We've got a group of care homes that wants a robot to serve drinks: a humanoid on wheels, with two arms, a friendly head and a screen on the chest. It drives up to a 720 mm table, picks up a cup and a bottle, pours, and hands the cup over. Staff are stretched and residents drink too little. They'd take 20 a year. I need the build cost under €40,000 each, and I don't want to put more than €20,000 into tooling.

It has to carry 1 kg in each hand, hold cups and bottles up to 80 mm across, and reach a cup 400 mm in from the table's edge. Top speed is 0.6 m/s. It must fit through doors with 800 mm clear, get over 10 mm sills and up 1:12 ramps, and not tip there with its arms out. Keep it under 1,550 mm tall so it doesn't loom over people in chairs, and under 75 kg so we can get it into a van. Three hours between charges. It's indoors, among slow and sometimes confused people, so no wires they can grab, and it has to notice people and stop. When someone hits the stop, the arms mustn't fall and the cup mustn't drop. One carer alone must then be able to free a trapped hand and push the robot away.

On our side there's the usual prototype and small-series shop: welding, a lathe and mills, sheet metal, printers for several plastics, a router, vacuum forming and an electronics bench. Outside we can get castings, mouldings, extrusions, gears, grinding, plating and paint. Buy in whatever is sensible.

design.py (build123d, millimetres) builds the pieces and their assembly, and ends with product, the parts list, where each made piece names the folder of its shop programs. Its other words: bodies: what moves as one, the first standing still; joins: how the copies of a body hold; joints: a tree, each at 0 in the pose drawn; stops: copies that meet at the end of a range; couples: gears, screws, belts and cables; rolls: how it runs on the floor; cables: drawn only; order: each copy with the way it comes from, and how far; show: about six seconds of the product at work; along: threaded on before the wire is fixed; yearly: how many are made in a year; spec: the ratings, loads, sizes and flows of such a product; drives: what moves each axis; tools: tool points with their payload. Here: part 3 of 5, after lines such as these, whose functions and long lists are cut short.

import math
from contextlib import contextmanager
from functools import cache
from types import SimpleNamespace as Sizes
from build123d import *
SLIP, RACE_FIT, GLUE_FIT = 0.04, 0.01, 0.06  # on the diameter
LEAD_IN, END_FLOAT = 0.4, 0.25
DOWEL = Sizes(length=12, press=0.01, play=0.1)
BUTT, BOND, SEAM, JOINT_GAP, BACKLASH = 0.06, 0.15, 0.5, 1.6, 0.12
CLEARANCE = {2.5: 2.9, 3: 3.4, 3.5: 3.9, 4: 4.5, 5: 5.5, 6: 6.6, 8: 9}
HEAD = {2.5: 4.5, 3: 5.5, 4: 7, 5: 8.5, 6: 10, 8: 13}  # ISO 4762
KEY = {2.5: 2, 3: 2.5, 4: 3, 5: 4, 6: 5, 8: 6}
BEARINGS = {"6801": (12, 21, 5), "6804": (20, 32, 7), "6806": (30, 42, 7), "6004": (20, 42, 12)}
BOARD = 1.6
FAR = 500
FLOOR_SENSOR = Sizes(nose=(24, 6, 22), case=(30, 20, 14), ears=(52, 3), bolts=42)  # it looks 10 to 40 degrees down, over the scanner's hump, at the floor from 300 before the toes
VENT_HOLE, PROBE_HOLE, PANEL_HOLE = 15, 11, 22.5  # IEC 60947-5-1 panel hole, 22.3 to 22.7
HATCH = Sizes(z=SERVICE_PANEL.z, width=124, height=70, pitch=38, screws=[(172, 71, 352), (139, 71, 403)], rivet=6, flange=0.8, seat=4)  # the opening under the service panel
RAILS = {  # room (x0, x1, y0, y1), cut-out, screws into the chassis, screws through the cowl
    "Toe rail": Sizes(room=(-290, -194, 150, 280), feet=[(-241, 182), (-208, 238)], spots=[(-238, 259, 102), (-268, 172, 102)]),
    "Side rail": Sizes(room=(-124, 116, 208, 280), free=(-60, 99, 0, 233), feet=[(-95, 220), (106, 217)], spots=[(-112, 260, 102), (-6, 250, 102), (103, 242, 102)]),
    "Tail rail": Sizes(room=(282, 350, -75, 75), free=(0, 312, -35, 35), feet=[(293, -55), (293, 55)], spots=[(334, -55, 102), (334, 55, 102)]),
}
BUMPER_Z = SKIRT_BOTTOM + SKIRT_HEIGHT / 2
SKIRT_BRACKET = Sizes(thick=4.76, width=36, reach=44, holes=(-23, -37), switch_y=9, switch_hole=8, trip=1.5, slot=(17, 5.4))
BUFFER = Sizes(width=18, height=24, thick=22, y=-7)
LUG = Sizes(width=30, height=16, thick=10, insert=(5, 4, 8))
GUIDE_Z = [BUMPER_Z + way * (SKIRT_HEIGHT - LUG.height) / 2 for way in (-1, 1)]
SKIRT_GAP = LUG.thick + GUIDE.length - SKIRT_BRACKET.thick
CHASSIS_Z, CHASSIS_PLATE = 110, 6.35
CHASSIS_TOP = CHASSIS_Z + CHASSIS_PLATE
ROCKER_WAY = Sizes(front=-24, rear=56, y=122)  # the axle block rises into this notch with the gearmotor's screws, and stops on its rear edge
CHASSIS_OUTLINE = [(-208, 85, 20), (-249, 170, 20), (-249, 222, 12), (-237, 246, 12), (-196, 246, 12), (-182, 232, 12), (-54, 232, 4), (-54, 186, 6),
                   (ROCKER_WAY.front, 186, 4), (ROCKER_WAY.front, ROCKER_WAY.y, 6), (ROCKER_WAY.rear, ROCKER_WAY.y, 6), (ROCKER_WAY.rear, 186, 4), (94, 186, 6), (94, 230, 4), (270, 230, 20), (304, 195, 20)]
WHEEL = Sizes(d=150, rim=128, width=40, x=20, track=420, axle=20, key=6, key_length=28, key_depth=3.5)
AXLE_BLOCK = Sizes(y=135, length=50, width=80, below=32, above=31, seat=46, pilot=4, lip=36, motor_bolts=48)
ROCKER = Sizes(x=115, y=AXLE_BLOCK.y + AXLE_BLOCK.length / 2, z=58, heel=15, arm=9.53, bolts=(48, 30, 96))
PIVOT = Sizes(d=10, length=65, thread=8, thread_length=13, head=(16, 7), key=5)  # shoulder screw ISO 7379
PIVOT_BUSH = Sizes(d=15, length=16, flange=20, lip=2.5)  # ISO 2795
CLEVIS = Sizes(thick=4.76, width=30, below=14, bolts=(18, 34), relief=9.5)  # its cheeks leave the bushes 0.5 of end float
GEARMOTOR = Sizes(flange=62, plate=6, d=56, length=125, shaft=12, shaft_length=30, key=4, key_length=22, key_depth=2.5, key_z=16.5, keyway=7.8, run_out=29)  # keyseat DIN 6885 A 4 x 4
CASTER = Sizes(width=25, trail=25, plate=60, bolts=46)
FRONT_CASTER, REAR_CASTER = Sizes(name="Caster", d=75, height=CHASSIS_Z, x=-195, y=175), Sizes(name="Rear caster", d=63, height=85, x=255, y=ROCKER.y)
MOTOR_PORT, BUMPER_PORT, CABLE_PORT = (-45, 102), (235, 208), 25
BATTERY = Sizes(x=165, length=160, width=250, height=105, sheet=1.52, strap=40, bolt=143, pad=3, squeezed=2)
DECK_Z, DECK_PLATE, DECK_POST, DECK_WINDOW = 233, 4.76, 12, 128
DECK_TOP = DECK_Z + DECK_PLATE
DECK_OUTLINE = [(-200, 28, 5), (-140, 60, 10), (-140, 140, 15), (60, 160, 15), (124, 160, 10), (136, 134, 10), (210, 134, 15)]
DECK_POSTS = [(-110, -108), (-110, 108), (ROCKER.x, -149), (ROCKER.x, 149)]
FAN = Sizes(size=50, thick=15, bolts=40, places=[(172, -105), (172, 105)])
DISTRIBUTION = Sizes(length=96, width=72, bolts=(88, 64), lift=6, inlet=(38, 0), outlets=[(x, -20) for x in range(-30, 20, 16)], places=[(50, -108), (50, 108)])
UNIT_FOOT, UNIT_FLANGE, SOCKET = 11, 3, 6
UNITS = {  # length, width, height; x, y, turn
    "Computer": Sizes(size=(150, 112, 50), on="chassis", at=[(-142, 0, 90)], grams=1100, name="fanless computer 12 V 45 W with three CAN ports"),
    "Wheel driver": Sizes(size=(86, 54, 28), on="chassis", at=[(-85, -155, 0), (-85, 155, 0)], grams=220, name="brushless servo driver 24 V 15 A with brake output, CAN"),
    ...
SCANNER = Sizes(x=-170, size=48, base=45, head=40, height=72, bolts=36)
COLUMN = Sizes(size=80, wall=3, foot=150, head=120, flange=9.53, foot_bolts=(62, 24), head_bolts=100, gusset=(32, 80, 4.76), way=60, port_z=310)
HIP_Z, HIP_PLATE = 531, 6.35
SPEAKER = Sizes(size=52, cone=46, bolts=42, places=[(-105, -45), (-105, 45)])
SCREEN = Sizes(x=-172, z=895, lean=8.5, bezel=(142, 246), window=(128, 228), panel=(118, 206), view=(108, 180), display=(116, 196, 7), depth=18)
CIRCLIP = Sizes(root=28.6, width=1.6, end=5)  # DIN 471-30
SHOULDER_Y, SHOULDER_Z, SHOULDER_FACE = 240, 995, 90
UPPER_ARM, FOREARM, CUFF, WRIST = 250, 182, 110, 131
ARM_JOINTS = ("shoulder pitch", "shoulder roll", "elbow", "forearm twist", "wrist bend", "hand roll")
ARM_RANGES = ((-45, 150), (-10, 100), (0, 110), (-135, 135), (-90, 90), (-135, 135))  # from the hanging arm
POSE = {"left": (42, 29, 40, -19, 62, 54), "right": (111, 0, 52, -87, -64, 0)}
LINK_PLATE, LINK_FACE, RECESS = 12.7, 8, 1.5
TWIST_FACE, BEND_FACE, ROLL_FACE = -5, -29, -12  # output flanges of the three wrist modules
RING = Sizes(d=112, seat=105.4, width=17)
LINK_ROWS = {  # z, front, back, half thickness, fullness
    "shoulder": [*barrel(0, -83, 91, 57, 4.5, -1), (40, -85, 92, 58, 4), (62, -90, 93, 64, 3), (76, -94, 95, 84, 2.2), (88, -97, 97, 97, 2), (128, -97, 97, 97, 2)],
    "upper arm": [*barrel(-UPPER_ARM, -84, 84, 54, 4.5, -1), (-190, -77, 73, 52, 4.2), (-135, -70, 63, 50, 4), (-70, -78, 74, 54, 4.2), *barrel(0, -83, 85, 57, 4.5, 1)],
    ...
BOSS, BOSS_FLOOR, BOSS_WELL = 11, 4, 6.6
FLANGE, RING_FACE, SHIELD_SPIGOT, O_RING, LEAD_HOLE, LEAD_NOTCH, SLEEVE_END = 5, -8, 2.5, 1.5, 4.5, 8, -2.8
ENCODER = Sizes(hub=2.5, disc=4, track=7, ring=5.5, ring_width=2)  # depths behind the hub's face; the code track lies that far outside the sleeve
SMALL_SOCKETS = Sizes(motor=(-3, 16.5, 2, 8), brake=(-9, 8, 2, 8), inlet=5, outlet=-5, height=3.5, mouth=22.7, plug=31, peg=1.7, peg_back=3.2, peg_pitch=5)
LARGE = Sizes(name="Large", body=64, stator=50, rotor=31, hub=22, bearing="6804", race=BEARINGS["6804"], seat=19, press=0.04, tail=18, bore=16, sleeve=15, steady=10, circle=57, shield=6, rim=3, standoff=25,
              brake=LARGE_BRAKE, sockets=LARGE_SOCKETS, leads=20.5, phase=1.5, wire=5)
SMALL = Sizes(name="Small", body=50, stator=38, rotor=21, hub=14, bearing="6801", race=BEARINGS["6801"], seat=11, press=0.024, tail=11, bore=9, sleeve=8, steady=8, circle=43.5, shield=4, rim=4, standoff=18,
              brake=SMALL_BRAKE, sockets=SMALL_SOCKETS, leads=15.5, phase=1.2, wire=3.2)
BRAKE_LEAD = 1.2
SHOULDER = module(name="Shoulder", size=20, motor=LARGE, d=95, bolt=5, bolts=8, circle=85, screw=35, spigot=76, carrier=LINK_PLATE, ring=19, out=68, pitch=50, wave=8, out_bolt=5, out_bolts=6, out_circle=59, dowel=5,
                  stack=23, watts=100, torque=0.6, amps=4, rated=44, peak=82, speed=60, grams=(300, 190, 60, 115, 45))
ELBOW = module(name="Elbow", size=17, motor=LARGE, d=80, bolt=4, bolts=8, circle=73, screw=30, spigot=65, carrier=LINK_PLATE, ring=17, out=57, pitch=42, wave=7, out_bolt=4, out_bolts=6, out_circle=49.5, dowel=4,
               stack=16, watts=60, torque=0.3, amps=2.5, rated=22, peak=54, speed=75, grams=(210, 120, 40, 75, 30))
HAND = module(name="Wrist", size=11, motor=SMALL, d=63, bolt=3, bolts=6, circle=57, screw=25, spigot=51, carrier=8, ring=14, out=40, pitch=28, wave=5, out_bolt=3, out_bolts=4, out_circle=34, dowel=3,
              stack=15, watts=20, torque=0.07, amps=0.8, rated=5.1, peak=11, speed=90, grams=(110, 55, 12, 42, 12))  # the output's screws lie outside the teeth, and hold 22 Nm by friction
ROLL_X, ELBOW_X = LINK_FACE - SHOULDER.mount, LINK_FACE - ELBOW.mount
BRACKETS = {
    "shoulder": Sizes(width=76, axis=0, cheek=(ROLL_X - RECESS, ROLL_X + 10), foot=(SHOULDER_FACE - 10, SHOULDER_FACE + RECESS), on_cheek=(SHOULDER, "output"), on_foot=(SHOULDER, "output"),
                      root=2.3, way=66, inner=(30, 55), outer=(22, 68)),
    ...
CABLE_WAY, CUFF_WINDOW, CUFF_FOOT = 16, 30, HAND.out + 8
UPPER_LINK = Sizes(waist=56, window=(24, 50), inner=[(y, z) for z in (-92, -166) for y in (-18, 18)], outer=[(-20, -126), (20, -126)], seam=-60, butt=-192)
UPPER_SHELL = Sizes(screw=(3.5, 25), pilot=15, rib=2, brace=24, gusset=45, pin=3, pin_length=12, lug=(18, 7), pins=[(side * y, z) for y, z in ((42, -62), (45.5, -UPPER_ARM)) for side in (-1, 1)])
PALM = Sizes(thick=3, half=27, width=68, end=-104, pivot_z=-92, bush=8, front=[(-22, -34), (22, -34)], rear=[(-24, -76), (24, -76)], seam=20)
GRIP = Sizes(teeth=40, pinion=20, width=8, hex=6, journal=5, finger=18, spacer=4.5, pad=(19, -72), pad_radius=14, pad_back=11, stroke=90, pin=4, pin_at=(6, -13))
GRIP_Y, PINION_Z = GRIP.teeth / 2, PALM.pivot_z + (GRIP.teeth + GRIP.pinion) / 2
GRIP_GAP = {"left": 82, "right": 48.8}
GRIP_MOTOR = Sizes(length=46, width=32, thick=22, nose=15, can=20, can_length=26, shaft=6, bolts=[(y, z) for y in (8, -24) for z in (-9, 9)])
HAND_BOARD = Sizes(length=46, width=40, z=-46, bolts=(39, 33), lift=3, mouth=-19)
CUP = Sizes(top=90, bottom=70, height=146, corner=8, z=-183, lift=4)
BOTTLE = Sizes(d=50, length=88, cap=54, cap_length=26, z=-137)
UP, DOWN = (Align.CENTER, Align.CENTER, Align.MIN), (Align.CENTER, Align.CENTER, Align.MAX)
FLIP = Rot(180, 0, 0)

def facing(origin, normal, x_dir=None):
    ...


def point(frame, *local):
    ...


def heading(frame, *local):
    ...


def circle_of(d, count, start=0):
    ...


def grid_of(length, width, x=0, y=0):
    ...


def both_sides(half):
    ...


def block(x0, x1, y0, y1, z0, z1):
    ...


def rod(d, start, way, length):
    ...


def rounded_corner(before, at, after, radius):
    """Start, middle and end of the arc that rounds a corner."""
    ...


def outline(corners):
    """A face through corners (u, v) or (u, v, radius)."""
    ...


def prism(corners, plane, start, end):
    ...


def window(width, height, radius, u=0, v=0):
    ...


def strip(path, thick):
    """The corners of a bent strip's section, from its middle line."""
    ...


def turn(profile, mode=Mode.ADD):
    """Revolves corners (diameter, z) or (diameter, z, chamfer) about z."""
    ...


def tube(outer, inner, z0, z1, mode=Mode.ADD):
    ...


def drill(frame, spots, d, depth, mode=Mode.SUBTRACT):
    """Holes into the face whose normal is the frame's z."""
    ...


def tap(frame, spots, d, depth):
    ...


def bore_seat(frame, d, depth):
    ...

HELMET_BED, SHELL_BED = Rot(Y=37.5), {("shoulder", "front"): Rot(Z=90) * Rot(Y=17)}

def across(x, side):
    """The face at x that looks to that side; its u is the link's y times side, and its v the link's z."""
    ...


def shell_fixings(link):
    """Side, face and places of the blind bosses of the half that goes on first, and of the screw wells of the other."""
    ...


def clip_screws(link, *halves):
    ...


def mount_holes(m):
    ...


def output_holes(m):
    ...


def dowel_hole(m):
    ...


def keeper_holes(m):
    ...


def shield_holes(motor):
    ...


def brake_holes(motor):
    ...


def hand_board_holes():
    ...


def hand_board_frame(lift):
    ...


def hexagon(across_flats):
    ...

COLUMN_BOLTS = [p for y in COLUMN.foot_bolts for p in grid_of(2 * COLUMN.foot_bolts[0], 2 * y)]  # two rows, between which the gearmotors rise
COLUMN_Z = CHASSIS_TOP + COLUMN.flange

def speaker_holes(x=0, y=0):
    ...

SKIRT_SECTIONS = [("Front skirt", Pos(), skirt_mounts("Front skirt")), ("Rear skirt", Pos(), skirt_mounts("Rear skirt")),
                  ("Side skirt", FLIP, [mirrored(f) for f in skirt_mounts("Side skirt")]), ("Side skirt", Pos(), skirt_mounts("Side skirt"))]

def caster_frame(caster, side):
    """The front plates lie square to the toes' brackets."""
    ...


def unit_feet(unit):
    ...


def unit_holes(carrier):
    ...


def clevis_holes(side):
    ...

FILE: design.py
def rail_feet():
    return [*both_sides(RAILS["Toe rail"].feet + RAILS["Side rail"].feet), *RAILS["Tail rail"].feet]


def make_chassis():
    top, t = Pos(Z=CHASSIS_PLATE), CHASSIS_PLATE
    with BuildPart() as chassis:
        add(prism(both_sides(CHASSIS_OUTLINE), Plane.XY, 0, t))
        drill(top, COLUMN_BOLTS, CLEARANCE[8], t)
        drill(top, clevis_holes(-1) + clevis_holes(1), CLEARANCE[5], t)
        drill(top, [tuple(point(caster_frame(FRONT_CASTER, side), *p))[:2] for side in (-1, 1) for p in grid_of(CASTER.bolts, CASTER.bolts)] + both_sides([(BATTERY.x, BATTERY.bolt)]), 6, t)
        drill(top, DECK_POSTS, CLEARANCE[5], t)
        drill(top, unit_holes("chassis") + [tuple(point(f, x, 0))[:2] for _, _, frames in SKIRT_SECTIONS for f in frames for x in SKIRT_BRACKET.holes], 4, t)
        drill(top, rail_feet(), CLEARANCE[4], t)
        drill(top, both_sides([MOTOR_PORT]), CABLE_PORT, t)
        drill(top, both_sides([BUMPER_PORT]), CABLE_WAY, t)
    return chassis.part


def fan_holes(x=0, y=0):
    return grid_of(FAN.bolts, FAN.bolts, x, y)[::3]


def scanner_holes(x=0):
    return grid_of(SCANNER.bolts, SCANNER.bolts, x)[::3]


def make_deck():
    top, t = Pos(Z=DECK_PLATE), DECK_PLATE
    with BuildPart() as deck:
        add(prism(both_sides(DECK_OUTLINE), Plane.XY, 0, t))
        add(prism(window(DECK_WINDOW, DECK_WINDOW, 8), Plane.XY, 0, t), mode=Mode.SUBTRACT)
        drill(top, DECK_POSTS, CLEARANCE[5], t)
        drill(top, FAN.places, FAN.size - 6, t)
        drill(top, unit_holes("deck") + [p for place in FAN.places for p in fan_holes(*place)], 4, t)
        drill(top, [p for place in DISTRIBUTION.places for p in grid_of(*DISTRIBUTION.bolts, *place)], 3, t)
        drill(top, scanner_holes(SCANNER.x), CLEARANCE[3], t)
    return deck.part


def make_distribution_board():
    with BuildPart() as board:
        Box(DISTRIBUTION.length, DISTRIBUTION.width, BOARD, align=UP)
        drill(Pos(Z=BOARD), grid_of(*DISTRIBUTION.bolts), 3.2, BOARD)
    return board.part


def tray_path():
    t = BATTERY.sheet
    x = BATTERY.length / 2 + 0.2 + t / 2
    return [(-x, 25), (-x, t / 2, 1.5 * t), (x, t / 2, 1.5 * t), (x, 25)]


def make_battery_tray():
    b = BATTERY
    with BuildPart() as tray:
        add(prism(strip(tray_path(), b.sheet), Plane.XZ, -b.width / 2, b.width / 2))
        add(prism(window(b.strap, 2 * b.bolt + 20, 4), Plane.XY, 0, b.sheet))
        drill(Pos(Z=b.sheet), both_sides([(0, b.bolt)]), CLEARANCE[6], b.sheet)
    return tray.part


def strap_path():
    b, t = BATTERY, BATTERY.sheet
    x, top, r = b.width / 2 + 0.2 + t / 2, b.height + b.squeezed + t / 2, 1.5 * t
    return [(-b.bolt - 10, t / 2), (-x, t / 2, r), (-x, top, r), (x, top, r), (x, t / 2, r), (b.bolt + 10, t / 2)]


def make_battery_strap():
    b = BATTERY
    with BuildPart() as strap:
        add(prism(strip(strap_path(), b.sheet), Plane.XZ, -b.strap / 2, b.strap / 2))
        drill(Pos(Z=b.sheet), [(-b.bolt, 0), (b.bolt, 0)], CLEARANCE[6], b.sheet)
    return strap.part


def make_battery_pad():
    with BuildPart() as pad:
        Box(BATTERY.width - 30, BATTERY.strap - 4, BATTERY.pad, align=UP)
    return pad.part


def make_battery():
    with BuildPart() as battery:
        Box(BATTERY.length, BATTERY.width, BATTERY.height, align=UP)
        chamfer(battery.edges(), 3)
        add(block(-BATTERY.length / 2 - SOCKET, 0, 78, 108, 60, 76))
    return battery.part


def pivot_place():
    """In the left axle block."""
    return ROCKER.x - WHEEL.x, ROCKER.z - WHEEL.d / 2


def make_axle_block(side):
    """The axle lies along z, the gearmotor's face at z = 0; y points up in the robot. The outer rings slide into an H7 bore, between its lip and the gearmotor's pilot.
    Its heel takes the pivot's bushes and the rocker arm."""
    b, race = AXLE_BLOCK, BEARINGS["6004"][1]
    ledge = REAR_CASTER.height - WHEEL.d / 2
    with BuildPart() as piece:
        add(block(-b.width / 2, b.width / 2, -b.below, b.above, 0, b.length))
        add(block(0, pivot_place()[0] + ROCKER.heel, -b.below, ledge, 0, b.length))
        turn([(0, 0), (race + 2 * LEAD_IN, 0), (race, LEAD_IN), (race, b.seat), (b.lip, b.seat), (b.lip, b.length), (0, b.length)], Mode.SUBTRACT)
        for face in (FLIP, Pos(Z=b.length)):
            bore_seat(Pos(*pivot_place()) * face, PIVOT_BUSH.d, b.length)
        tap(FLIP, grid_of(b.motor_bolts, b.motor_bolts), 5, 12)
        tap(facing((-WHEEL.x, ledge, b.length / 2), (0, 1, 0), (1, 0, 0)), grid_of(*ROCKER.bolts), 6, 13)
        if side > 0:
            mirror(about=Plane.YZ, mode=Mode.REPLACE)
    return piece.part


def make_rocker_arm():
    """From the axle block's heel to the rear caster; x is the robot's."""
    start, end, half, top = WHEEL.x + AXLE_BLOCK.width / 2 + 2, REAR_CASTER.x + CASTER.plate / 2, AXLE_BLOCK.length / 2, Pos(Z=ROCKER.arm)
    with BuildPart() as arm:
        add(prism(both_sides([(start, half, 4), (end - CASTER.plate - 20, half, 20), (end - CASTER.plate - 4, CASTER.plate / 2, 20), (end, CASTER.plate / 2, 4)]), Plane.XY, 0, ROCKER.arm))
        drill(top, grid_of(*ROCKER.bolts), CLEARANCE[6], ROCKER.arm)
        drill(top, grid_of(CASTER.bolts, CASTER.bolts, REAR_CASTER.x), 6, ROCKER.arm)
    return arm.part


def clevis_path():
    x, z, r = (PIVOT.length - CLEVIS.thick) / 2, -CLEVIS.thick / 2, 1.5 * CLEVIS.thick
    end = ROCKER.z - CLEVIS.below - CHASSIS_Z
    return [(-x, end), (-x, z, r), (x, z, r), (x, end)]


def make_rocker_clevis():
    """Built with the pivot along x. The hole in its back clears the deck post's screw."""
    c = CLEVIS
    with BuildPart() as clevis:
        add(prism(strip(clevis_path(), c.thick), Plane.XZ, -c.width / 2, c.width / 2))
        drill(across(PIVOT.length / 2, 1), [(0, ROCKER.z - CHASSIS_Z)], PIVOT.d, PIVOT.length)
        drill(Pos(), grid_of(*c.bolts[::-1]), 5, c.thick)
        drill(Pos(), [(DECK_POSTS[-1][1] - ROCKER.y, 0)], c.relief, c.thick)
    return clevis.part


def make_pivot_bush():
    b = PIVOT_BUSH
    with BuildPart() as bush:
        turn([(PIVOT.d, b.lip, LEAD_IN), (b.flange, b.lip, LEAD_IN), (b.flange, 0), (b.d + SLIP, 0), (b.d + SLIP, b.lip - b.length, LEAD_IN), (PIVOT.d, b.lip - b.length)])
    return bush.part


def rocker_range():
    """From where the arm's end meets the chassis to where the axle block does."""
    head_room = CHASSIS_Z - ROCKER.z
    end, top = REAR_CASTER.x + CASTER.plate / 2 - ROCKER.x, REAR_CASTER.height + ROCKER.arm - ROCKER.z
    edge, crown = ROCKER.x - ROCKER_WAY.rear, WHEEL.d / 2 + AXLE_BLOCK.above - ROCKER.z
    angles = math.atan2(top, end) - math.asin(head_room / math.hypot(top, end)), math.atan2(head_room, edge) - math.asin(crown / math.hypot(head_room, edge))
    return [round(math.degrees(angle), 2) for angle in angles]


WHEEL_Z = WHEEL.track / 2 - AXLE_BLOCK.y


def key_slot(sizes, shaft, z, less=0):
    """The floor of a keyseat."""
    return Plane.YZ.offset(shaft / 2 - sizes.key_depth).location * Pos(0, z) * outline(window(sizes.key - less, sizes.key_length - less, (sizes.key - less) / 2 - 0.01))

def make_axle():
    """Keyseat DIN 6885 A 6 x 6 for the wheel; the keyway 4 x 4 for the gearmotor is slotted, and runs out in a cross hole."""
    b, g, wide = AXLE_BLOCK, GEARMOTOR, BEARINGS["6004"][2]
    race, seat, end = WHEEL.axle + RACE_FIT, WHEEL.axle - SLIP, WHEEL_Z + WHEEL.width / 2 - 0.5
    with BuildPart() as axle:
        turn([(0, b.pilot + 0.5), (race, b.pilot + 0.5, LEAD_IN), (race, b.pilot + wide), (26, b.pilot + wide), (26, b.seat - wide), (race, b.seat - wide), (race, b.seat), (seat, b.seat + 0.5), (seat, end, 0.8), (0, end)])
        drill(FLIP, [(0, 0)], g.shaft, g.shaft_length + 3)
        tap(Pos(Z=end), [(0, 0)], 6, 16)
        drill(facing((13, 0, g.run_out), (1, 0, 0)), [(0, 0)], g.key + 1.5, 13)
        add(block(0, g.keyway, -g.key / 2, g.key / 2, 0, g.run_out), mode=Mode.SUBTRACT)
        extrude(key_slot(WHEEL, WHEEL.axle, WHEEL_Z), 5, (1, 0, 0), mode=Mode.SUBTRACT)
    return axle.part


def make_key(sizes, shaft, z):
    with BuildPart() as key:
        extrude(key_slot(sizes, shaft, z, 0.02), sizes.key, (1, 0, 0))
    return key.part


def make_drive_wheel():
    half = WHEEL.width / 2
    with BuildPart() as wheel:
        turn([(WHEEL.axle, AXLE_BLOCK.seat - WHEEL_Z, LEAD_IN), (26, AXLE_BLOCK.seat - WHEEL_Z), (26, -half), (42, -half), (46, -4), (116, -4), (120, -half), (WHEEL.rim, -half), (WHEEL.rim, half),
              (120, half), (116, 4), (46, 4), (42, half), (WHEEL.axle, half)])
        add(block(0, WHEEL.axle / 2 + 2.6, -WHEEL.key / 2 - 0.01, WHEEL.key / 2 + 0.01, -FAR, FAR), mode=Mode.SUBTRACT)
    return wheel.part


def make_tyre():
    half = WHEEL.width / 2
    with BuildPart() as tyre:
        turn([(WHEEL.rim, -half), (WHEEL.d, -half, 4), (WHEEL.d, half, 4), (WHEEL.rim, half)])
    return tyre.part


def make_gearmotor():
    g = GEARMOTOR
    with BuildPart() as motor:
        add(prism(window(g.flange, g.flange, 4), Plane.XY, -g.plate, 0))
        turn([(36, AXLE_BLOCK.pilot - END_FLOAT), (42 - SLIP, AXLE_BLOCK.pilot - END_FLOAT, LEAD_IN), (42 - SLIP, -1), (g.d - 4, -1), (g.d - 4, -55), (g.d, -55), (g.d, -g.length, 2), (0, -g.length), (0, -20.05), (20.1, -20.05),
              (20.1, -9.95), (g.shaft + 0.04, -9.95), (g.shaft + 0.04, 2), (36, 2)])
        drill(Pos(), [(0, 0)], g.shaft + 0.04, g.plate)
        drill(Pos(), grid_of(AXLE_BLOCK.motor_bolts, AXLE_BLOCK.motor_bolts), CLEARANCE[5], g.plate)
    return motor.part


def make_gearmotor_shaft():
    g = GEARMOTOR
    with BuildPart() as shaft:
        turn([(0, -20), (20, -20), (20, -10), (g.shaft - 0.02, -10), (g.shaft - 0.02, g.shaft_length, 0.8), (0, g.shaft_length)])
        extrude(key_slot(g, g.shaft, g.key_z), g.key, (1, 0, 0), mode=Mode.SUBTRACT)
    return shaft.part


def make_caster_plate():
    with BuildPart() as plate:
        add(prism(window(CASTER.plate, CASTER.plate, 5), Plane.XY, -3, 0))
        turn([(0, -3), (40, -3), (40, -10), (12, -10), (12, -16.1), (20, -16.1), (20, -19), (0, -19)])
        drill(Pos(), grid_of(CASTER.bolts, CASTER.bolts), CLEARANCE[6], 3)
    return plate.part


def make_caster_fork(caster):
    c, axle = CASTER, caster.d / 2 - caster.height
    with BuildPart() as fork:
        tube(46, 12.1, -16.05, -10.05)
        for side in (-1, 1):
            add(prism([(-16, -14), (16, -14), (c.trail + 12, axle - 10, 8), (c.trail - 10, axle - 10, 8)], Plane.XZ, side * (c.width / 2 + 0.1), side * (c.width / 2 + 3)))
        add(rod(8, (c.trail, -c.width / 2 - 1, axle), (0, 1, 0), c.width + 2))
    return fork.part


def make_caster_wheel(caster):
    with BuildPart() as wheel:
        turn([(8.1, -CASTER.width / 2), (caster.d, -CASTER.width / 2, 4), (caster.d, CASTER.width / 2, 4), (8.1, CASTER.width / 2)])
    return wheel.part


# ================================================================ bought electrical units and standard parts
def make_unit(name):
    length, width, height = UNITS[name].size
    with BuildPart() as unit:
        add(prism(window(length, width, 3), Plane.XY, 0, height))
        Box(length + 2 * UNIT_FOOT, width - 8, UNIT_FLANGE, align=UP)
        Box(length - 12, 12, height + SOCKET, align=UP)
        drill(Pos(Z=UNIT_FLANGE), unit_feet(UNITS[name]), CLEARANCE[4], UNIT_FLANGE)
    return unit.part


def make_scanner():
    s = SCANNER
    with BuildPart() as scanner:
        add(prism(window(s.size, s.size, 5), Plane.XY, 0, s.base))
        turn([(0, s.base), (s.head, s.base), (s.head - 3, s.height, 2), (0, s.height)])
        drill(Pos(Z=8), scanner_holes(), 3, 8)
    return scanner.part


def make_floor_sensor():
    s = FLOOR_SENSOR
    with BuildPart() as sensor:
        add(prism(window(*s.case[:2], 2), Plane.XY, -s.case[2], 0))
        add(prism(window(s.ears[0], s.case[1] / 2, 2), Plane.XY, -s.ears[1], 0))
        add(prism(window(*s.nose[:2], 1), Plane.XY, 0, s.nose[2]))
        drill(Pos(), circle_of(s.bolts, 2), CLEARANCE[3], s.ears[1])
    return sensor.part


def make_fan():
    """Frame and impeller are drawn as one"""
    with BuildPart() as fan:
        add(prism(window(FAN.size, FAN.size, 4), Plane.XY, 0, FAN.thick))
        tube(FAN.size - 4, 22, 0, FAN.thick, Mode.SUBTRACT)
        with PolarLocations(17, 4):
            Box(14, 3, 2, align=UP)
        drill(Pos(Z=FAN.thick), fan_holes(), CLEARANCE[4], FAN.thick)
    return fan.part


def make_loudspeaker():
    with BuildPart() as speaker:
        add(prism(window(SPEAKER.size, SPEAKER.size, 5), Plane.XY, 0, 2))
        turn([(0, 2), (SPEAKER.cone + 2, 2), (30, 14), (30, 26), (0, 26)])
        turn([(0, 0), (SPEAKER.cone - 2, 0), (14, 10), (0, 10)], Mode.SUBTRACT)
        drill(Pos(Z=2), speaker_holes(), CLEARANCE[3], 2)
    return speaker.part


def make_probe():
    with BuildPart() as probe:
        turn([(0, 1.5), (PROBE_HOLE + 2, 1.5, 0.8), (PROBE_HOLE + 2, 0), (PROBE_HOLE - 0.2, 0), (PROBE_HOLE - 0.2, -12, 0.5), (0, -12)])
    return probe.part


def make_panel_unit(head, high, thread=22, neck=17, deep=34):
    """A button, switch or socket with a threaded neck; its moving part is drawn in one with it"""
    with BuildPart() as unit:
        turn([(0, high), (head, high, min(2, high / 5)), (head, high / 2), (thread + 4, high / 2), (thread + 4, 0), (thread, 0), (thread, -neck), (thread - 3, -neck), (thread - 3, -deep), (0, -deep)])
    return unit.part


def make_nut(thread, across_flats, high):
    with BuildPart() as nut:
        add(prism(hexagon(across_flats), Plane.XY, 0, high))
        drill(Pos(Z=high), [(0, 0)], thread, high)
    return nut.part


def make_lock_nut():
    with BuildPart() as nut:
        add(make_nut(8, 13, 6.8))
        turn([(8, 6.8), (12.2, 6.8), (12.2, 9.2, 0.9), (8, 9.2)])
    return nut.part


def make_insert(outer, thread, length):
    with BuildPart() as insert:
        tube(outer, thread, -length, 0)
    return insert.part


def make_rivet_nut():
    """Drawn without the bulge that setting gives it"""
    h = HATCH
    with BuildPart() as nut:
        turn([(4, h.flange), (h.rivet + 3, h.flange), (h.rivet + 3, 0), (h.rivet, 0), (h.rivet, -10, LEAD_IN), (4, -10)])
    return nut.part


def make_ring(outer, inner, high):
    with BuildPart() as ring:
        tube(outer, inner, 0, high)
    return ring.part


def make_grommet(hole):
    bore, neck, lip = hole - 2, hole - 0.1, hole + 4
    with BuildPart() as grommet:
        turn([(bore, 1.5, LEAD_IN), (lip, 1.5, LEAD_IN), (lip, 0), (neck, 0), (neck, -6, LEAD_IN), (bore, -6)])
    return grommet.part


def make_circlip():
    with BuildPart() as clip:
        tube(34, CIRCLIP.root, 0, 1.5)
        add(block(0, 20, -2, 2, 0, 2), mode=Mode.SUBTRACT)
    return clip.part


def make_race(number, ring):
    bore, outside, width = BEARINGS[number]
    seat, land = (bore, 0.68 * bore + 0.32 * outside) if ring == "inner" else (outside, 0.68 * bore + 0.32 * outside + 0.1)
    with BuildPart() as race:
        turn([(seat, 0, 0.2), (land, 0), (land, 0.25 * width), (land + 0.3 * width, 0.5 * width), (land, 0.75 * width), (land, width), (seat, width, 0.2)])
    return race.part


def make_cap_screw(d, length):
    with BuildPart() as screw:
        turn([(0, d), (HEAD[d], d, d / 10), (HEAD[d], 0), (d, 0), (d, -length, 0.12 * d), (0, -length)])
        add(prism(hexagon(KEY[d]), Plane.XY, 0.45 * d, d), mode=Mode.SUBTRACT)
    return screw.part


def make_shoulder_screw(s):
    """Its origin is the end of the shoulder."""
    (head, high), d = s.head, s.d - SLIP
    with BuildPart() as screw:
        turn([(0, s.length + high), (head, s.length + high, LEAD_IN), (head, s.length), (d, s.length), (d, 0), (s.thread, 0), (s.thread, -s.thread_length, 0.12 * s.thread), (0, -s.thread_length)])
        add(prism(hexagon(s.key), Plane.XY, s.length + 0.4 * high, s.length + high), mode=Mode.SUBTRACT)
    return screw.part


def make_tapping_screw(d, length):
    with BuildPart() as screw:
        turn([(0, 0.83 * d), (1.24 * d, 0.83 * d), (1.9 * d, 0.48 * d), (1.9 * d, 0), (d, 0), (d, 0.8 * d - length), (0.2 * d, -length), (0, -length)])
        with Locations(Pos(Z=0.83 * d), Pos(Z=0.83 * d) * Rot(Z=90)):
            Box(d, 0.2 * d, 0.45 * d, align=DOWN, mode=Mode.SUBTRACT)
    return screw.part


def make_set_screw(d, length):
    with BuildPart() as screw:
        turn([(0, 0), (d, 0), (d, -length, 0.12 * d), (0, -length)])
        add(prism(hexagon(d / 2), Plane.XY, -d / 2, 0), mode=Mode.SUBTRACT)
    return screw.part


def make_dowel(d, length):
    with BuildPart() as dowel:
        turn([(0, 0), (d, 0, d / 10), (d, length, d / 10), (0, length)])
    return dowel.part


def make_display():
    with BuildPart() as display:
        add(prism(window(*SCREEN.display[:2], 2), Plane.XY, -SCREEN.display[2] / 2, SCREEN.display[2] / 2))
    return display.part


# ================================================================ where each copy goes, and in which order
PLACES, BODIES, STEPS = {}, {"frame": []}, [[]]
JOINS, JOINTS, STOPS, DRIVES, COUPLES, CABLES, TOOLS, WHEELS = [], [], [], [], [], [], [], []
OUT, BACK, FRONT, REAR = (0, 0, 1), (0, 0, -1), (-1, 0, 0), (1, 0, 0)


def numbers(vector, digits=3):
    return [round(v, digits) + 0 for v in vector]


def copy(piece, on, place):
    PLACES.setdefault(piece, []).append(place)
    name = f"{piece}-{len(PLACES[piece])}"
    BODIES.setdefault(on, []).append(name)
    return name


def step(names, frame, way=OUT, travel=50):
    STEPS[-1].append({"put": list(names), **({"from": numbers(heading(frame, *way), 6), "travel": travel} if STEPS[-1] else {})})


def put(piece, on, place, way=OUT, travel=50, frame=None, **joins):
    """One copy, which comes from that way of its own frame, or of the frame given."""
    name = copy(piece, on, place)
    step([name], frame or place, way, travel)
    JOINS.extend([name, other, kind] for kind, other in joins.items())
    return name


def put_all(piece, on, frame, spots, travel=50):
    step([copy(piece, on, frame * Pos(*spot)) for spot in spots], frame, OUT, travel)


def screws(d, length, on, frame, spots):
    put_all(f"Screw M{d}x{length}", on, frame, spots, length + 5)


def tapping_screws(d, length, on, frame, spots=((0, 0),)):
    put_all(f"Tapping screw {d}x{length}", on, frame, spots, length + 5)


@contextmanager
def aside(name, frame, way=OUT, travel=100):
    """What is put inside this block is built on the bench, and then goes in as one."""
    STEPS.append([])
    yield
    steps = STEPS.pop()
    STEPS[-1].append({"group": name, "steps": steps})
    step([f"@{name}"], frame, way, travel)


def bearing(number, fixed, moving, place, frame, way):
    rings = copy(f"Bearing {number} outer", fixed, place), copy(f"Bearing {number} inner", moving, place)
    step(rings, frame, way, 90)
    return rings


def hinge(name, on, moves, frame, axis=OUT, **more):
    JOINTS.append({"name": name, "type": "hinge", "on": on, "moves": moves, "at": numbers(frame.position, 4), "axis": numbers(heading(frame, *axis), 7), **more})


def cable(d, *corners, finish="black rubber"):
    """A cable through corners (body, point), each rounded to more than three diameters."""
    spots = [Vector(p) for _, p in corners]
    through = [(corners[0][0], spots[0], spots[1] - spots[0])]
    for (on, _), before, at, after in zip(corners[1:], spots, spots[1:], spots[2:]):
        if (at - before).get_angle(after - at) < 0.5:
            through.append((on, at, after - at))
        else:
            start, _, end = rounded_corner(before, at, after, 3.06 * d)
            through += [(on, start, at - before)] * ((start - through[-1][1]).length > 1.5) + [(on, end, after - at)]
    through = through[: None if (spots[-1] - through[-1][1]).length > 1.5 else -1] + [(corners[-1][0], spots[-1], spots[-1] - spots[-2])]
    CABLES.append({"d": d, "finish": finish, "through": [[on, numbers(p, 2), numbers(way.normalized(), 4)] for on, p, way in through]})


def via(on, frame, *spots):
    return [(on, point(frame, *spot)) for spot in spots]


# ---------------------------------------------------------------- joint modules
def fit_module(m, joint, frame, turned, case, output):
    """Builds a joint module on the bench and bolts it into its link."""
    mo, rotor = m.motor, f"{joint} rotor"
    at = lambda z: frame * Pos(Z=z)
    with aside(f"{joint} module", frame, OUT, 75):
        housing = put(f"{m.name} housing", case, frame)
        front = bearing(mo.bearing, case, rotor, at(m.front_race), frame, BACK)
        stator = put(f"{m.name} stator", case, frame, BACK, glue=housing)
        with aside(rotor, frame, BACK, 70):
            shaft = put(f"{m.name} rotor shaft", rotor, frame)
            magnets = put(f"{m.name} rotor", rotor, frame, BACK, 60, glue=shaft)
            rear = bearing(mo.bearing, case, rotor, at(m.end + SHIELD_SPIGOT - mo.race[2]), frame, BACK)
            put(f"{mo.name} sleeve bearing", rotor, at(m.encoder - ENCODER.hub), BACK, 20, press=shaft)
        shield = put(f"{mo.name} end shield", case, at(m.end), BACK)
        put(f"{mo.name} lead grommet", case, at(m.shield_back) * Pos(X=mo.leads), BACK, 30, glue=shield)
        put_all(f"{mo.name} standoff", case, at(m.end - mo.rim) * FLIP, shield_holes(mo), 35)
        brake = copy(mo.brake.name, case, at(m.shield_back)), copy(f"{mo.brake.name} disc", rotor, at(m.shield_back))
        step(brake, frame, BACK)
        screws(2.5, mo.brake.length + 6, case, at(m.shield_back - mo.brake.length) * FLIP, brake_holes(mo))
        JOINS.append([brake[1], shaft, "glue"])
        put(f"{mo.name} motor encoder", rotor, at(m.encoder), BACK, glue=shaft)
        put(f"{m.name} O-ring", case, at(m.ring_back + 0.6))
        reducer = [copy(f"{m.name} flexspline", case, frame), copy(f"{m.name} circular spline", output, turned), copy(f"{m.name} wave generator", rotor, frame)]
        step(reducer, frame)
        screws(3, 12, case, at(m.ring_back + 8), keeper_holes(m))
        put(f"{m.name} lip seal", case, at(RING_FACE), press=reducer[0])
        with aside(f"{joint} output", frame, OUT, 100):
            flange = put(f"{m.name} output flange", output, turned)
            put(f"Dowel {m.dowel}x{DOWEL.length}", output, turned * Pos(*dowel_hole(m)[0], -(FLANGE + DOWEL.length) / 2), BACK, press=flange)
            sleeve = put(f"{m.name} wire sleeve", output, frame, BACK, glue=flange)
        put(f"{mo.name} output encoder", output, at(m.encoder), BACK, glue=sleeve)
        put(f"{mo.name} encoder cover", case, at(m.end - mo.rim) * FLIP)
        put(f"{mo.name} driver board", case, board_face(m, frame) * Pos(Z=-BOARD))
        screws(2.5, 6, case, board_face(m, frame), shield_holes(mo))
        put(f"{m.name} cable bush", output, frame, OUT, 110, glue=sleeve)
    screws(m.bolt, m.screw, case, at(RING_FACE), mount_holes(m))
    JOINS.extend([a, b, "press"] for a, b in ((front[0], housing), (front[1], shaft), (rear[1], shaft), (reducer[2], shaft)))
    hinge(rotor, case, rotor, at(m.front_race))
    COUPLES.append({"follows": rotor, "drive": joint, "ratio": 101, "between": [reducer[2], reducer[1]], "unit": True})  # flexspline held, circular spline driven
    DRIVES.append({"joint": joint, "by": [stator, magnets], "rated": m.rated, "peak": m.peak, "speed": m.speed, "brake": True})
    for k, (x, y) in enumerate(circle_of(1.2 * mo.phase, 3, 60), -1):
        plug_in(m, frame, case, mo.phase, (x - mo.leads, y, m.board - BOARD - m.stator_back), mo.sockets.motor, (0, k))
    for k in (-0.5, 0.5):
        plug_in(m, frame, case, BRAKE_LEAD, (1.2 * BRAKE_LEAD * k - mo.leads, LEAD_NOTCH / 2 - 1, m.board - BOARD - m.shield_back + mo.brake.length), mo.sockets.brake, (k, 0))


def board_face(m, frame):
    return frame * Pos(Z=m.board - BOARD) * Rot(Y=180)


def plug_in(m, frame, case, d, start, place, pin):
    """A lead that rises through the board's notch, and drops into its plug."""
    x, y, pitch, high = place
    end, top = (x + pitch * pin[0], y + pitch * pin[1]), high + 3.1 * d
    cable(d, *via(case, board_face(m, frame), start, (*start[:2], top), (*end, top), (*end, 0)), finish="blue plastic" if place is m.motor.sockets.brake else "red plastic")


def to_plug(m, frame, case, way="inlet"):
    """The last corner and the end of a cable at one of a module's two bus sockets."""
    s = m.motor.sockets
    return via(case, board_face(m, frame), *((x, getattr(s, way), s.height) for x in (s.plug + 3.1 * m.motor.wire, s.mouth - 5)))


def round_plug(m, frame, case, way="inlet"):
    """The same for a cable that crosses over the board, and turns back into the socket."""
    s, bend = m.motor.sockets, 3.1 * m.motor.wire
    y = getattr(s, way) + math.copysign(1.9 * bend, getattr(s, way))
    return via(case, board_face(m, frame), (s.mouth / 2, y, bend + 1), (s.plug + bend, y, bend + 1)) + to_plug(m, frame, case, way)


def through_sleeve(m, frame, case, way="outlet"):
    """From a bus socket, over the board and into the sleeve."""
    return round_plug(m, frame, case, way)[::-1] + via(case, board_face(m, frame), (0, 0, 3.1 * m.motor.wire + 1), (0, 0, -10))


def bolt_output(m, on, frame, thick):
    screws(m.out_bolt, {10: 25, 7.5: 20, 6.5: 20, PALM.thick: 16}[thick], on, frame * Pos(Z=thick), output_holes(m))


# ---------------------------------------------------------------- arms
def arm_layout(side):
    s, q = -1 if side == "left" else 1, POSE[side]
    root = Pos(0, s * SHOULDER_Y, SHOULDER_Z)
    links = [root * Rot(Y=q[0]) * Rot(X=s * 90)]
    for length, turned in ((0, Rot(X=s * (q[1] - 90))), (UPPER_ARM, Rot(X=-s * q[2])), (FOREARM, Rot(Z=s * q[3])), (CUFF, Rot(X=-s * q[4])), (WRIST, Rot(Z=s * q[5]))):
        links.append(links[-1] * Pos(Z=-length) * turned)
    along = lambda z, x_dir=REAR: facing((0, 0, z), BACK, x_dir)
    modules = [facing((0, s * (SHOULDER_Y - SHOULDER_FACE), SHOULDER_Z), (0, s, 0), OUT), links[1] * facing((ROLL_X, 0, 0), REAR, OUT), links[1] * facing((ELBOW_X, 0, -UPPER_ARM), REAR, BACK),
               links[2] * along(TWIST_FACE - FOREARM), links[3] * facing((BEND_FACE, 0, -CUFF), FRONT, BACK), links[4] * along(ROLL_FACE - WRIST, FRONT)]  # the bus sockets face each link's free room
    outputs = [links[0] * along(SHOULDER_FACE), links[0] * facing((ROLL_X, 0, 0), REAR, OUT), links[2] * facing((ELBOW_X, 0, 0), REAR, OUT),
               links[3] * along(TWIST_FACE), links[4] * facing((BEND_FACE, 0, 0), FRONT, OUT), links[5] * along(ROLL_FACE)]
    axes = [(0, 0, -s), (s, 0, 0), (-s, 0, 0), (0, 0, s), (-s, 0, 0), (0, 0, s)]
    return Sizes(side=side, links=links, modules=modules, outputs=outputs, axes=axes, joints=[f"{side} {j}" for j in ARM_JOINTS], bodies=[f"{side} {link}" for link in LINK_ROWS])


def fit_joint(arm, k):
    before, after = (["frame"] + arm.bodies)[k : k + 2]
    hinge(arm.joints[k], before, after, Pos(point(arm.modules[k], 0, 0, 2 * RING_FACE)), heading(arm.links[k], *arm.axes[k]), range=[end - POSE[arm.side][k] for end in ARM_RANGES[k]])
    case, output = (after, before) if k == 1 else (before, after)
    fit_module((SHOULDER, SHOULDER, ELBOW, HAND, HAND, HAND)[k], arm.joints[k], arm.modules[k], arm.outputs[k], case, output)


def fit_shell(arm, k, half):
    link, frame, on, side = list(LINK_ROWS)[k], arm.links[k], arm.bodies[k], -1 if half == "front" else 1
    if link == "upper arm":
        with aside(f"{on} {half} shell", frame, (side, 0, 0), 125):
            shell = put(f"Upper arm {half} shell", on, frame)
            cover = put(f"Elbow {half} cover", on, frame, BACK, 20, glue=shell)
            for y, z in UPPER_SHELL.pins if half == "front" else ():
                seat = frame * across(UPPER_LINK.seam - UPPER_SHELL.pin_length / 2, 1) * Pos(y, z)
                put(f"Dowel {UPPER_SHELL.pin}x{UPPER_SHELL.pin_length}", on, seat, OUT, 20, glue=shell if z > UPPER_LINK.butt else cover)
    elif link == "hand":
        with aside(f"{on} {half} shell", frame, (side, 0, 0), 125):
            put(f"Hand {half} ring", on, frame * Pos(Z=-JOINT_GAP / 2 - RING.width), glue=put(f"Hand {half} shell", on, frame))
    else:
        put(f"{link.capitalize()} {half} shell", on, frame * SHELL_BED.get((link, half), Pos()).inverse(), (side, 0, 0), 125, frame)
    blind, wells = shell_fixings(link)
    for _, x, spots in (f for f in blind if f[0] == side):
        thick = abs(x - wells[0][1])
        size = UPPER_SHELL.screw if link == "upper arm" else (2.9, 19 if thick > 10 else 16)
        tapping_screws(*size, on, frame * across(x - side * thick, -side), spots)
    for _, x, spots in (f for f in wells if f[0] == side):
        put_all("Screw M3x8" if link == "hand" else "Screw M3x10", on, frame * across(x + side * BOSS_FLOOR, side), spots, 75)
    for seat in clip_screws(link, half):
        tapping_screws(2.9, 9.5, on, frame * seat)


def fit_grommets(arm, k, bracket):
    link = list(LINK_ROWS)[k]
    b, side = BRACKETS[link], -1 if link == "wrist" else 1
    for z in (b.axis, b.way):
        put("Link grommet", arm.bodies[k], arm.links[k] * across(b.cheek[side > 0], side) * Pos(0, z), OUT, 20, glue=bracket)


def fit_upper_arm(arm):
    shoulder, upper = arm.bodies[:2]
    with aside(shoulder, arm.links[0], BACK, 50):
        fit_grommets(arm, 0, put("Shoulder yoke", shoulder, arm.links[0]))
    bolt_output(SHOULDER, shoulder, arm.outputs[0], 10)
    fit_shell(arm, 0, "front")
    with aside(upper, arm.links[1], FRONT, 190):
        put("Upper arm link", upper, arm.links[1] * facing((LINK_FACE, 0, 0), REAR, OUT))
        fit_joint(arm, 1)
        fit_joint(arm, 2)
        fit_shell(arm, 1, "rear")
        fit_shell(arm, 1, "front")
    bolt_output(SHOULDER, shoulder, arm.outputs[1], 10)
    fit_shell(arm, 0, "rear")


def fit_lower_arm(arm):
    forearm, cuff, wrist = arm.bodies[2:5]
    with aside(forearm, arm.links[2], REAR, 180):
        fit_grommets(arm, 2, put("Forearm bracket", forearm, arm.links[2]))
        fit_joint(arm, 3)
        fit_shell(arm, 2, "front")
    bolt_output(ELBOW, forearm, arm.outputs[2], 7.5)
    fit_shell(arm, 2, "rear")
    put("Cuff bracket", cuff, arm.links[3], BACK)
    bolt_output(HAND, cuff, arm.outputs[3], 6.5)
    fit_joint(arm, 4)
    fit_shell(arm, 3, "front")
    fit_shell(arm, 3, "rear")
    with aside(wrist, arm.links[4], FRONT, 140):
        fit_grommets(arm, 4, put("Wrist bracket", wrist, arm.links[4]))
        fit_joint(arm, 5)
        fit_shell(arm, 4, "rear")
    bolt_output(HAND, wrist, arm.outputs[4], 6.5)
    fit_shell(arm, 4, "front")


def grip_angle(gap):
    """How far the fingers stand open when their pads are that far apart."""
    y, z = GRIP.pad
    return math.degrees(math.asin((gap / 2 + GRIP.pad_radius - GRIP_Y) / math.hypot(y, z)) - math.atan2(y, -z))


def fit_hand(arm):
    frame, hand, side = arm.links[5], arm.bodies[5], arm.side
    opened, face = grip_angle(GRIP_GAP[side]), PALM.half + PALM.thick
    thumb, fingers, pinion = (f"{side} {part}" for part in ("thumb", "fingers", "grip pinion"))
    palm = put("Palm", hand, frame, BACK)
    bolt_output(HAND, hand, arm.outputs[5], PALM.thick)
    motor = frame * across(-PALM.half, 1) * Pos(GRIP_Y, PINION_Z)
    spun = motor * Rot(Z=-opened * GRIP.teeth / GRIP.pinion)
    with aside(f"{side} grip drive", frame, BACK, 80):
        drive = copy("Grip motor", hand, motor), copy("Grip motor shaft", pinion, spun)
        step(drive, motor)
        small = put("Grip pinion", pinion, spun * Pos(Z=PALM.half))
        put("Set screw M4x5", pinion, spun * facing((GRIP_MOTOR.shaft / 2 + 4.5, 0, PALM.half + GRIP.width / 2 + 3.5), REAR))
    screws(3, 8, hand, motor * Pos(Z=-PALM.thick) * FLIP, GRIP_MOTOR.bolts)
    gears = []
    for on, way in ((thumb, 1), (fingers, -1)):
        axis = frame * across(0, way) * Pos(GRIP_Y, PALM.pivot_z)
        digit, middle = axis * Rot(Z=opened), (GRIP.width + GRIP.finger + 0.1) / 2
        with aside(on, *((frame, BACK) if way > 0 else (digit, REAR)), 70):
            if way > 0:
                bones = [put("Thumb", on, digit)] * 2
                gears.append(put("Finger gear", on, digit, FRONT))
            else:
                gears.append(put("Finger gear", on, digit * FLIP))
                bones = [put("Finger", on, digit * Pos(Z=k * middle), (0, 0, k)) for k in (-1, 1)]
            put(f"Dowel {GRIP.pin}x40", on, digit * Pos(*GRIP.pin_at, -20), press=gears[-1])
            for bone, k in zip(bones, (-1, 1)):
                put("Finger pad", on, digit * Pos(Z=k * middle - GRIP.finger / 2 + 1), FRONT, glue=bone)
        for end in (digit, digit * FLIP):
            put("Finger spacer", on, end * Pos(Z=PALM.half - GRIP.spacer - 0.3), REAR, 40, axis)
        put("Finger shaft", on, digit, OUT, 70)
        for end in (axis, axis * FLIP):
            put("Finger bush", hand, end * Pos(Z=face), press=palm)
        hinge(f"{side} grip" if way > 0 else on, hand, on, axis, range=[round(grip_angle(gap) - opened, 1) for gap in (0.2, GRIP.stroke)])
    hinge(pinion, hand, pinion, motor * Pos(Z=GRIP_MOTOR.thick / 2))
    COUPLES.extend([{"follows": fingers, "drive": f"{side} grip", "ratio": 1, "between": gears[::-1]}, {"follows": pinion, "drive": f"{side} grip", "ratio": -GRIP.teeth / GRIP.pinion, "between": [small, gears[0]]}])
    DRIVES.append({"joint": f"{side} grip", "by": list(drive), "rated": 2.8, "peak": 4, "speed": 26, "brake": True})  # no brake, but a worm that locks itself
    TOOLS.append({"on": palm, "at": numbers(point(frame, 0, 0, PALM.pivot_z + GRIP.pad[1]), 1), "payload_kg": 1})
    put_all("Spacer 3", hand, frame * hand_board_frame(0), hand_board_holes())
    put("Hand board", hand, frame * hand_board_frame(HAND_BOARD.lift))
    screws(2.5, 8, hand, frame * hand_board_frame(HAND_BOARD.lift + BOARD), hand_board_holes())
    fit_shell(arm, 5, "front")
    fit_shell(arm, 5, "rear")


def wire_arm(arm):
    """From each driver board to the next: 24 V, return, the release core and the CAN pair, loose in a braid so that they twist. A loom is crimped and tested on the bench;
    the contacts of one end pass the sleeve, and then latch into their plug. Each is drawn as one cable"""
    f, m, (shoulder, upper, forearm, cuff, wrist, hand) = arm.links, arm.modules, arm.bodies
    ways = {link: b.way for link, b in BRACKETS.items()}
    board = PALM.half + PALM.thick + HAND_BOARD.lift + BOARD
    inlet = board + SMALL_SOCKETS.height
    cable(LARGE.wire, *through_sleeve(SHOULDER, m[0], "frame"), *via(shoulder, f[0], (0, 0, 110), (0, 0, 68), (30, 0, 68), (68, 0, ways["shoulder"] - 1), (68, 0, 0), (20, 0, 0)),
          *through_sleeve(SHOULDER, m[1], upper, "inlet")[::-1])
    cable(LARGE.wire, *to_plug(SHOULDER, m[1], upper, "outlet")[::-1], *via(upper, f[1], (-30, 0, -UPPER_ARM / 2)), *to_plug(ELBOW, m[2], upper))
    cable(SMALL.wire, *through_sleeve(ELBOW, m[2], upper), *via(forearm, f[2], (20, 0, 0), (56, 0, 0), (56, 0, ways["forearm"]), (30, 0, ways["forearm"]), (12, -24, ways["forearm"] + 2)), *round_plug(HAND, m[3], forearm))
    cable(SMALL.wire, *through_sleeve(HAND, m[3], forearm), *via(cuff, f[3], (0, 0, 10), (0, 0, -25), (30, 0, -25)), *to_plug(HAND, m[4], cuff))
    cable(SMALL.wire, *through_sleeve(HAND, m[4], cuff), *via(wrist, f[4], (-15, 0, 0), (-46, 0, 0), (-46, 0, ways["wrist"]), (-26, 0, ways["wrist"]), (-12, 24, ways["wrist"])), *round_plug(HAND, m[5], wrist))
    cable(SMALL.wire, *through_sleeve(HAND, m[5], wrist), *via(hand, f[5], (0, 0, 0), (0, 0, -28), (0, -42, -28), (inlet, -37, HAND_BOARD.z), (inlet, HAND_BOARD.mouth + 5, HAND_BOARD.z)))
    cable(3, *via(hand, f[5], (board + 2, 0, HAND_BOARD.z - HAND_BOARD.width / 2 + 2), (board + 2, 0, -84), (board + 2, -39, -84), (-16, -43, -79), (-16, -35, PINION_Z - 5)), finish="red plastic")


def hold_props(left, right):
    cup = left.links[5] * facing((-CUP.lift, 0, CUP.z), FRONT, (0, 1, 0))
    put("Cup", "cup", cup, BACK, 80, left.links[5])
    bottle = right.links[5] * Pos(Z=BOTTLE.z)
    with aside("bottle", bottle, BACK):
        put("Bottle cap", "bottle", bottle * Pos(Z=-BOTTLE.length), BACK, press=put("Bottle", "bottle", bottle))
    for prop, arm in (("cup", left), ("bottle", right)):
        JOINTS.append({"name": f"take {prop}", "type": "slide", "on": arm.bodies[5], "moves": prop, "at": numbers(point(arm.links[5], 0, 0, CUP.z)), "axis": numbers(heading(arm.links[5], *BACK), 7), "range": [0, 60], "loose": True})


# ---------------------------------------------------------------- base
def fit_wheel(side):
    s = -1 if side == "left" else 1
    on, rocker, frame = f"{side} wheel", f"{side} rocker", facing((WHEEL.x, s * AXLE_BLOCK.y, WHEEL.d / 2), (0, s, 0), (-s, 0, 0))
    end, pivot, ledge = WHEEL_Z + WHEEL.width / 2, facing((ROCKER.x, s * ROCKER.y, ROCKER.z), (0, s, 0), REAR), Pos(0, s * ROCKER.y, REAR_CASTER.height)
    with aside(f"{side} drive", Pos(), BACK, 120):
        housing = put(f"{side.capitalize()} axle block", rocker, frame)
        for face in (pivot, pivot * FLIP):
            put("Pivot bush", rocker, face * Pos(Z=AXLE_BLOCK.length / 2), press=housing)
        with aside(f"{side} axle", frame, BACK, 110):
            axle = put("Axle", on, frame)
            for z, way in ((AXLE_BLOCK.pilot, BACK), (AXLE_BLOCK.seat - BEARINGS["6004"][2], OUT)):
                JOINS.append([bearing("6004", rocker, on, frame * Pos(Z=z), frame, way)[1], axle, "press"])
        with aside(f"{side} gearmotor", frame, BACK, 50):
            drive = copy("Wheel gearmotor", rocker, frame), copy("Wheel gearmotor shaft", on, frame)
            step(drive, frame)
            put("Axle key", on, frame, REAR, 10)
        screws(5, 16, rocker, frame * Pos(Z=-GEARMOTOR.plate) * FLIP, grid_of(AXLE_BLOCK.motor_bolts, AXLE_BLOCK.motor_bolts))
        arm = put("Rocker arm", rocker, ledge)
        screws(6, 20, rocker, ledge * Pos(Z=ROCKER.arm), grid_of(*ROCKER.bolts))
        fit_caster(REAR_CASTER, side, rocker)
        put("Rocker clevis", "frame", Pos(ROCKER.x, s * ROCKER.y, CHASSIS_Z) * Rot(Z=s * 90), OUT, 70)
        put("Pivot screw", "frame", pivot * Pos(Z=-PIVOT.length / 2), OUT, 85)
        put("Lock nut M8", "frame", pivot * FLIP * Pos(Z=PIVOT.length / 2), OUT, 20)
        put("Wheel key", on, frame, REAR, 10)
        wheel = [copy(part, on, frame * Pos(Z=WHEEL_Z)) for part in ("Drive wheel", "Tyre")]
        step(wheel, frame, OUT, 60)
        WHEELS.append([on, wheel[1]])
        put("Wheel washer", on, frame * Pos(Z=end))
        screws(6, 16, on, frame * Pos(Z=end + 2), [(0, 0)])
    screws(5, 12, "frame", Pos(Z=CHASSIS_TOP), clevis_holes(s))
    hinge(rocker, "frame", rocker, Pos(pivot.position), (0, 1, 0), range=rocker_range(), holds_by="load")  # the floor sets it
    STOPS.extend({"joint": rocker, "at": angle, "between": [part, "Chassis plate-1"]} for angle, part in zip(rocker_range(), (arm, housing)))
    hinge(on, rocker, on, Pos(point(frame, 0, 0, AXLE_BLOCK.length / 2)), (0, -1, 0))
    DRIVES.append({"joint": on, "by": list(drive), "rated": 10, "peak": 22, "speed": 460, "brake": True})


def fit_caster(caster, side, on):
    plate = caster_frame(caster, -1 if side == "left" else 1)
    fork, wheel, frame = f"{side} {caster.name.lower()} swivel", f"{side} {caster.name.lower()} wheel", Pos(plate.position)
    axle = facing(point(frame, CASTER.trail, 0, caster.d / 2 - caster.height), (0, -1, 0))
    parts = copy(f"{caster.name} plate", on, plate), copy(f"{caster.name} fork", fork, frame), copy(f"{caster.name} wheel", wheel, axle)
    step(parts, frame, BACK)
    seat = plate * Pos(Z=-3) * FLIP
    spots = sorted(grid_of(CASTER.bolts, CASTER.bolts), key=lambda spot: point(seat, *spot).X)
    if caster is FRONT_CASTER:  # the rearmost screw slips in over the wheel, which is swivelled aside for the driver
        STEPS[-1].append({"put": [copy("Screw M6x10", on, seat * Pos(*spots.pop()))], "path": [[0, 0, -15], [caster.d / 2 + 5, 0, 0], [0, 0, -caster.d]]})
    screws(6, 10 if caster is FRONT_CASTER else 12, on, seat, spots)
    hinge(fork, on, fork, frame * Pos(Z=-13))
    hinge(wheel, fork, wheel, axle)
    WHEELS.append([wheel, parts[2]])


def unit_frames(name):
    unit = UNITS[name]
    return [Pos(x, y, CHASSIS_TOP if unit.on == "chassis" else DECK_TOP) * Rot(Z=a) for x, y, a in unit.at]

def fit_units(carrier):
    for name in (n for n, unit in UNITS.items() if unit.on == carrier):
        for frame in unit_frames(name):
            put(name, "frame", frame)
    screws(4, 8, "frame", Pos(Z=UNIT_FLANGE + (CHASSIS_TOP if carrier == "chassis" else DECK_TOP)), unit_holes(carrier))


def fit_panel_unit(name, frame, thick, nut="Panel nut M22"):
    put(name, "frame", frame)
    put(nut, "frame", frame * Pos(Z=-thick) * FLIP, OUT, 36)


def bumper_frame(frame, y=SKIRT_BRACKET.switch_y, z=BUMPER_Z):
    return frame * across(0, 1) * Pos(y, z - CHASSIS_Z)


def fit_skirts():
    """At each bracket a strip hangs on two guide screws, one above and one below the switch, and the foam presses it out against their heads. A low hit rocks it about
    the upper head and a high hit about the lower, so that both press the plunger. It trips after 1.5 (3.5 at an edge) and is solid after 11; from 0.1 m/s the wheels stop in 5."""
    b = SKIRT_BRACKET
    for number, (name, turned, frames) in enumerate(SKIRT_SECTIONS, 1):
        with aside(f"bumper {number}", Pos(), BACK, 120):
            skirt = put(name, "frame", Pos(Z=BUMPER_Z) * turned)
            for k, frame in enumerate(frames, 1):
                seats = [bumper_frame(frame, 0, z) * Pos(Z=SKIRT_GAP - LUG.thick) * FLIP for z in GUIDE_Z]
                for seat in seats:
                    put("Insert M4", "frame", seat, OUT, 15, press=put("Skirt lug", "frame", seat, OUT, 20, glue=skirt))
                with aside(f"bumper {number} bracket {k}", frame, FRONT):
                    bracket = put("Skirt bracket", "frame", frame)
                    fit_panel_unit("Bumper switch", bumper_frame(frame), b.thick, "Panel nut M8")
                    JOINS.append([skirt, put("Skirt buffer", "frame", bumper_frame(frame, BUFFER.y), glue=bracket), "glue"])
                step([copy("Guide screw", "frame", seat) for seat in seats], frame, FRONT, 30)
        for frame in frames:
            screws(4, 10, "frame", frame * Pos(Z=-b.thick) * FLIP, [(x, 0) for x in b.holes])


def fit_base():
    top, deck = Pos(Z=CHASSIS_TOP), Pos(Z=DECK_TOP)
    chassis = put("Chassis plate", "frame", Pos(Z=CHASSIS_Z))
    for port in both_sides([MOTOR_PORT]):
        put("Cable grommet", "frame", top * Pos(*port), glue=chassis)
    for port in both_sides([BUMPER_PORT]):
        put("Link grommet", "frame", top * Pos(*port), glue=chassis)
    for side in POSE:
        fit_caster(FRONT_CASTER, side, "frame")
    for rail in ("Left toe rail", "Right toe rail", "Left side rail", "Right side rail", "Tail rail"):
        put(rail, "frame", Pos(), (0, -1, 0) if "Left" in rail else (0, 1, 0) if "Right" in rail else REAR)
    tapping_screws(3.5, 16, "frame", top, rail_feet())
    with aside("column", Pos()):
        foot = put("Column foot", "frame", top)
        column = put("Column", "frame", Pos(Z=COLUMN_Z), weld=foot)  # TIG fillet welds
        put("Column head", "frame", Pos(Z=HIP_Z - COLUMN.flange), weld=column)
        for angle in range(0, 360, 90):
            JOINS.append([put("Gusset", "frame", Rot(Z=angle) * Pos(COLUMN.size / 2, COLUMN.gusset[2] / 2, COLUMN_Z) * Rot(X=90), REAR, weld=column), foot, "weld"])
        for angle in range(0, 360, 90):
            put("Cable grommet", "frame", Rot(Z=angle) * across(COLUMN.size / 2, 1) * Pos(0, COLUMN.port_z), glue=column)
    for spot in COLUMN_BOLTS:
        screws(8, 25, "frame", Pos(Z=COLUMN_Z), [spot])
    put_all("Nut M8", "frame", Pos(Z=CHASSIS_Z) * FLIP, COLUMN_BOLTS)
    put_all("Deck post", "frame", top, DECK_POSTS)
    screws(5, 16, "frame", Pos(Z=CHASSIS_Z) * FLIP, DECK_POSTS)
    for side in POSE:
        fit_wheel(side)
    fit_units("chassis")
    with aside("deck", Pos(), OUT, 320):
        put("Deck", "frame", Pos(Z=DECK_Z))
        fit_units("deck")
        put("Laser scanner", "frame", deck * Pos(X=SCANNER.x))
        screws(3, 10, "frame", Pos(SCANNER.x, 0, DECK_Z) * FLIP * Rot(Z=90), scanner_holes())
        put_all("Fan", "frame", deck, FAN.places)
        screws(4, 20, "frame", deck * Pos(Z=FAN.thick), [p for place in FAN.places for p in fan_holes(*place)])
        corners = [p for place in DISTRIBUTION.places for p in grid_of(*DISTRIBUTION.bolts, *place)]
        put_all("Spacer 6", "frame", deck, corners)
        for name, place in zip(("Logic board", "Distribution board"), DISTRIBUTION.places):
            put(name, "frame", deck * Pos(*place, DISTRIBUTION.lift))
        screws(3, 12, "frame", deck * Pos(Z=DISTRIBUTION.lift + BOARD), corners)
    screws(5, 16, "frame", deck, DECK_POSTS)
    tray = top * Pos(BATTERY.x, 0, BATTERY.sheet)
    with aside("battery", Rot(Y=-4), REAR, 290):  # it slides in under the deck from behind, with its tray and strap
        put("Battery tray", "frame", top * Pos(X=BATTERY.x))
        put("Battery", "frame", tray)
        with aside("strap", tray, OUT, 120):
            strap = put("Battery strap", "frame", tray * Rot(Z=90))
            put("Battery pad", "frame", tray * Pos(Z=BATTERY.height + BATTERY.squeezed - BATTERY.pad) * Rot(Z=90), BACK, 120, glue=strap)
    screws(6, 10, "frame", tray * Pos(Z=BATTERY.sheet), both_sides([(0, BATTERY.bolt)]))
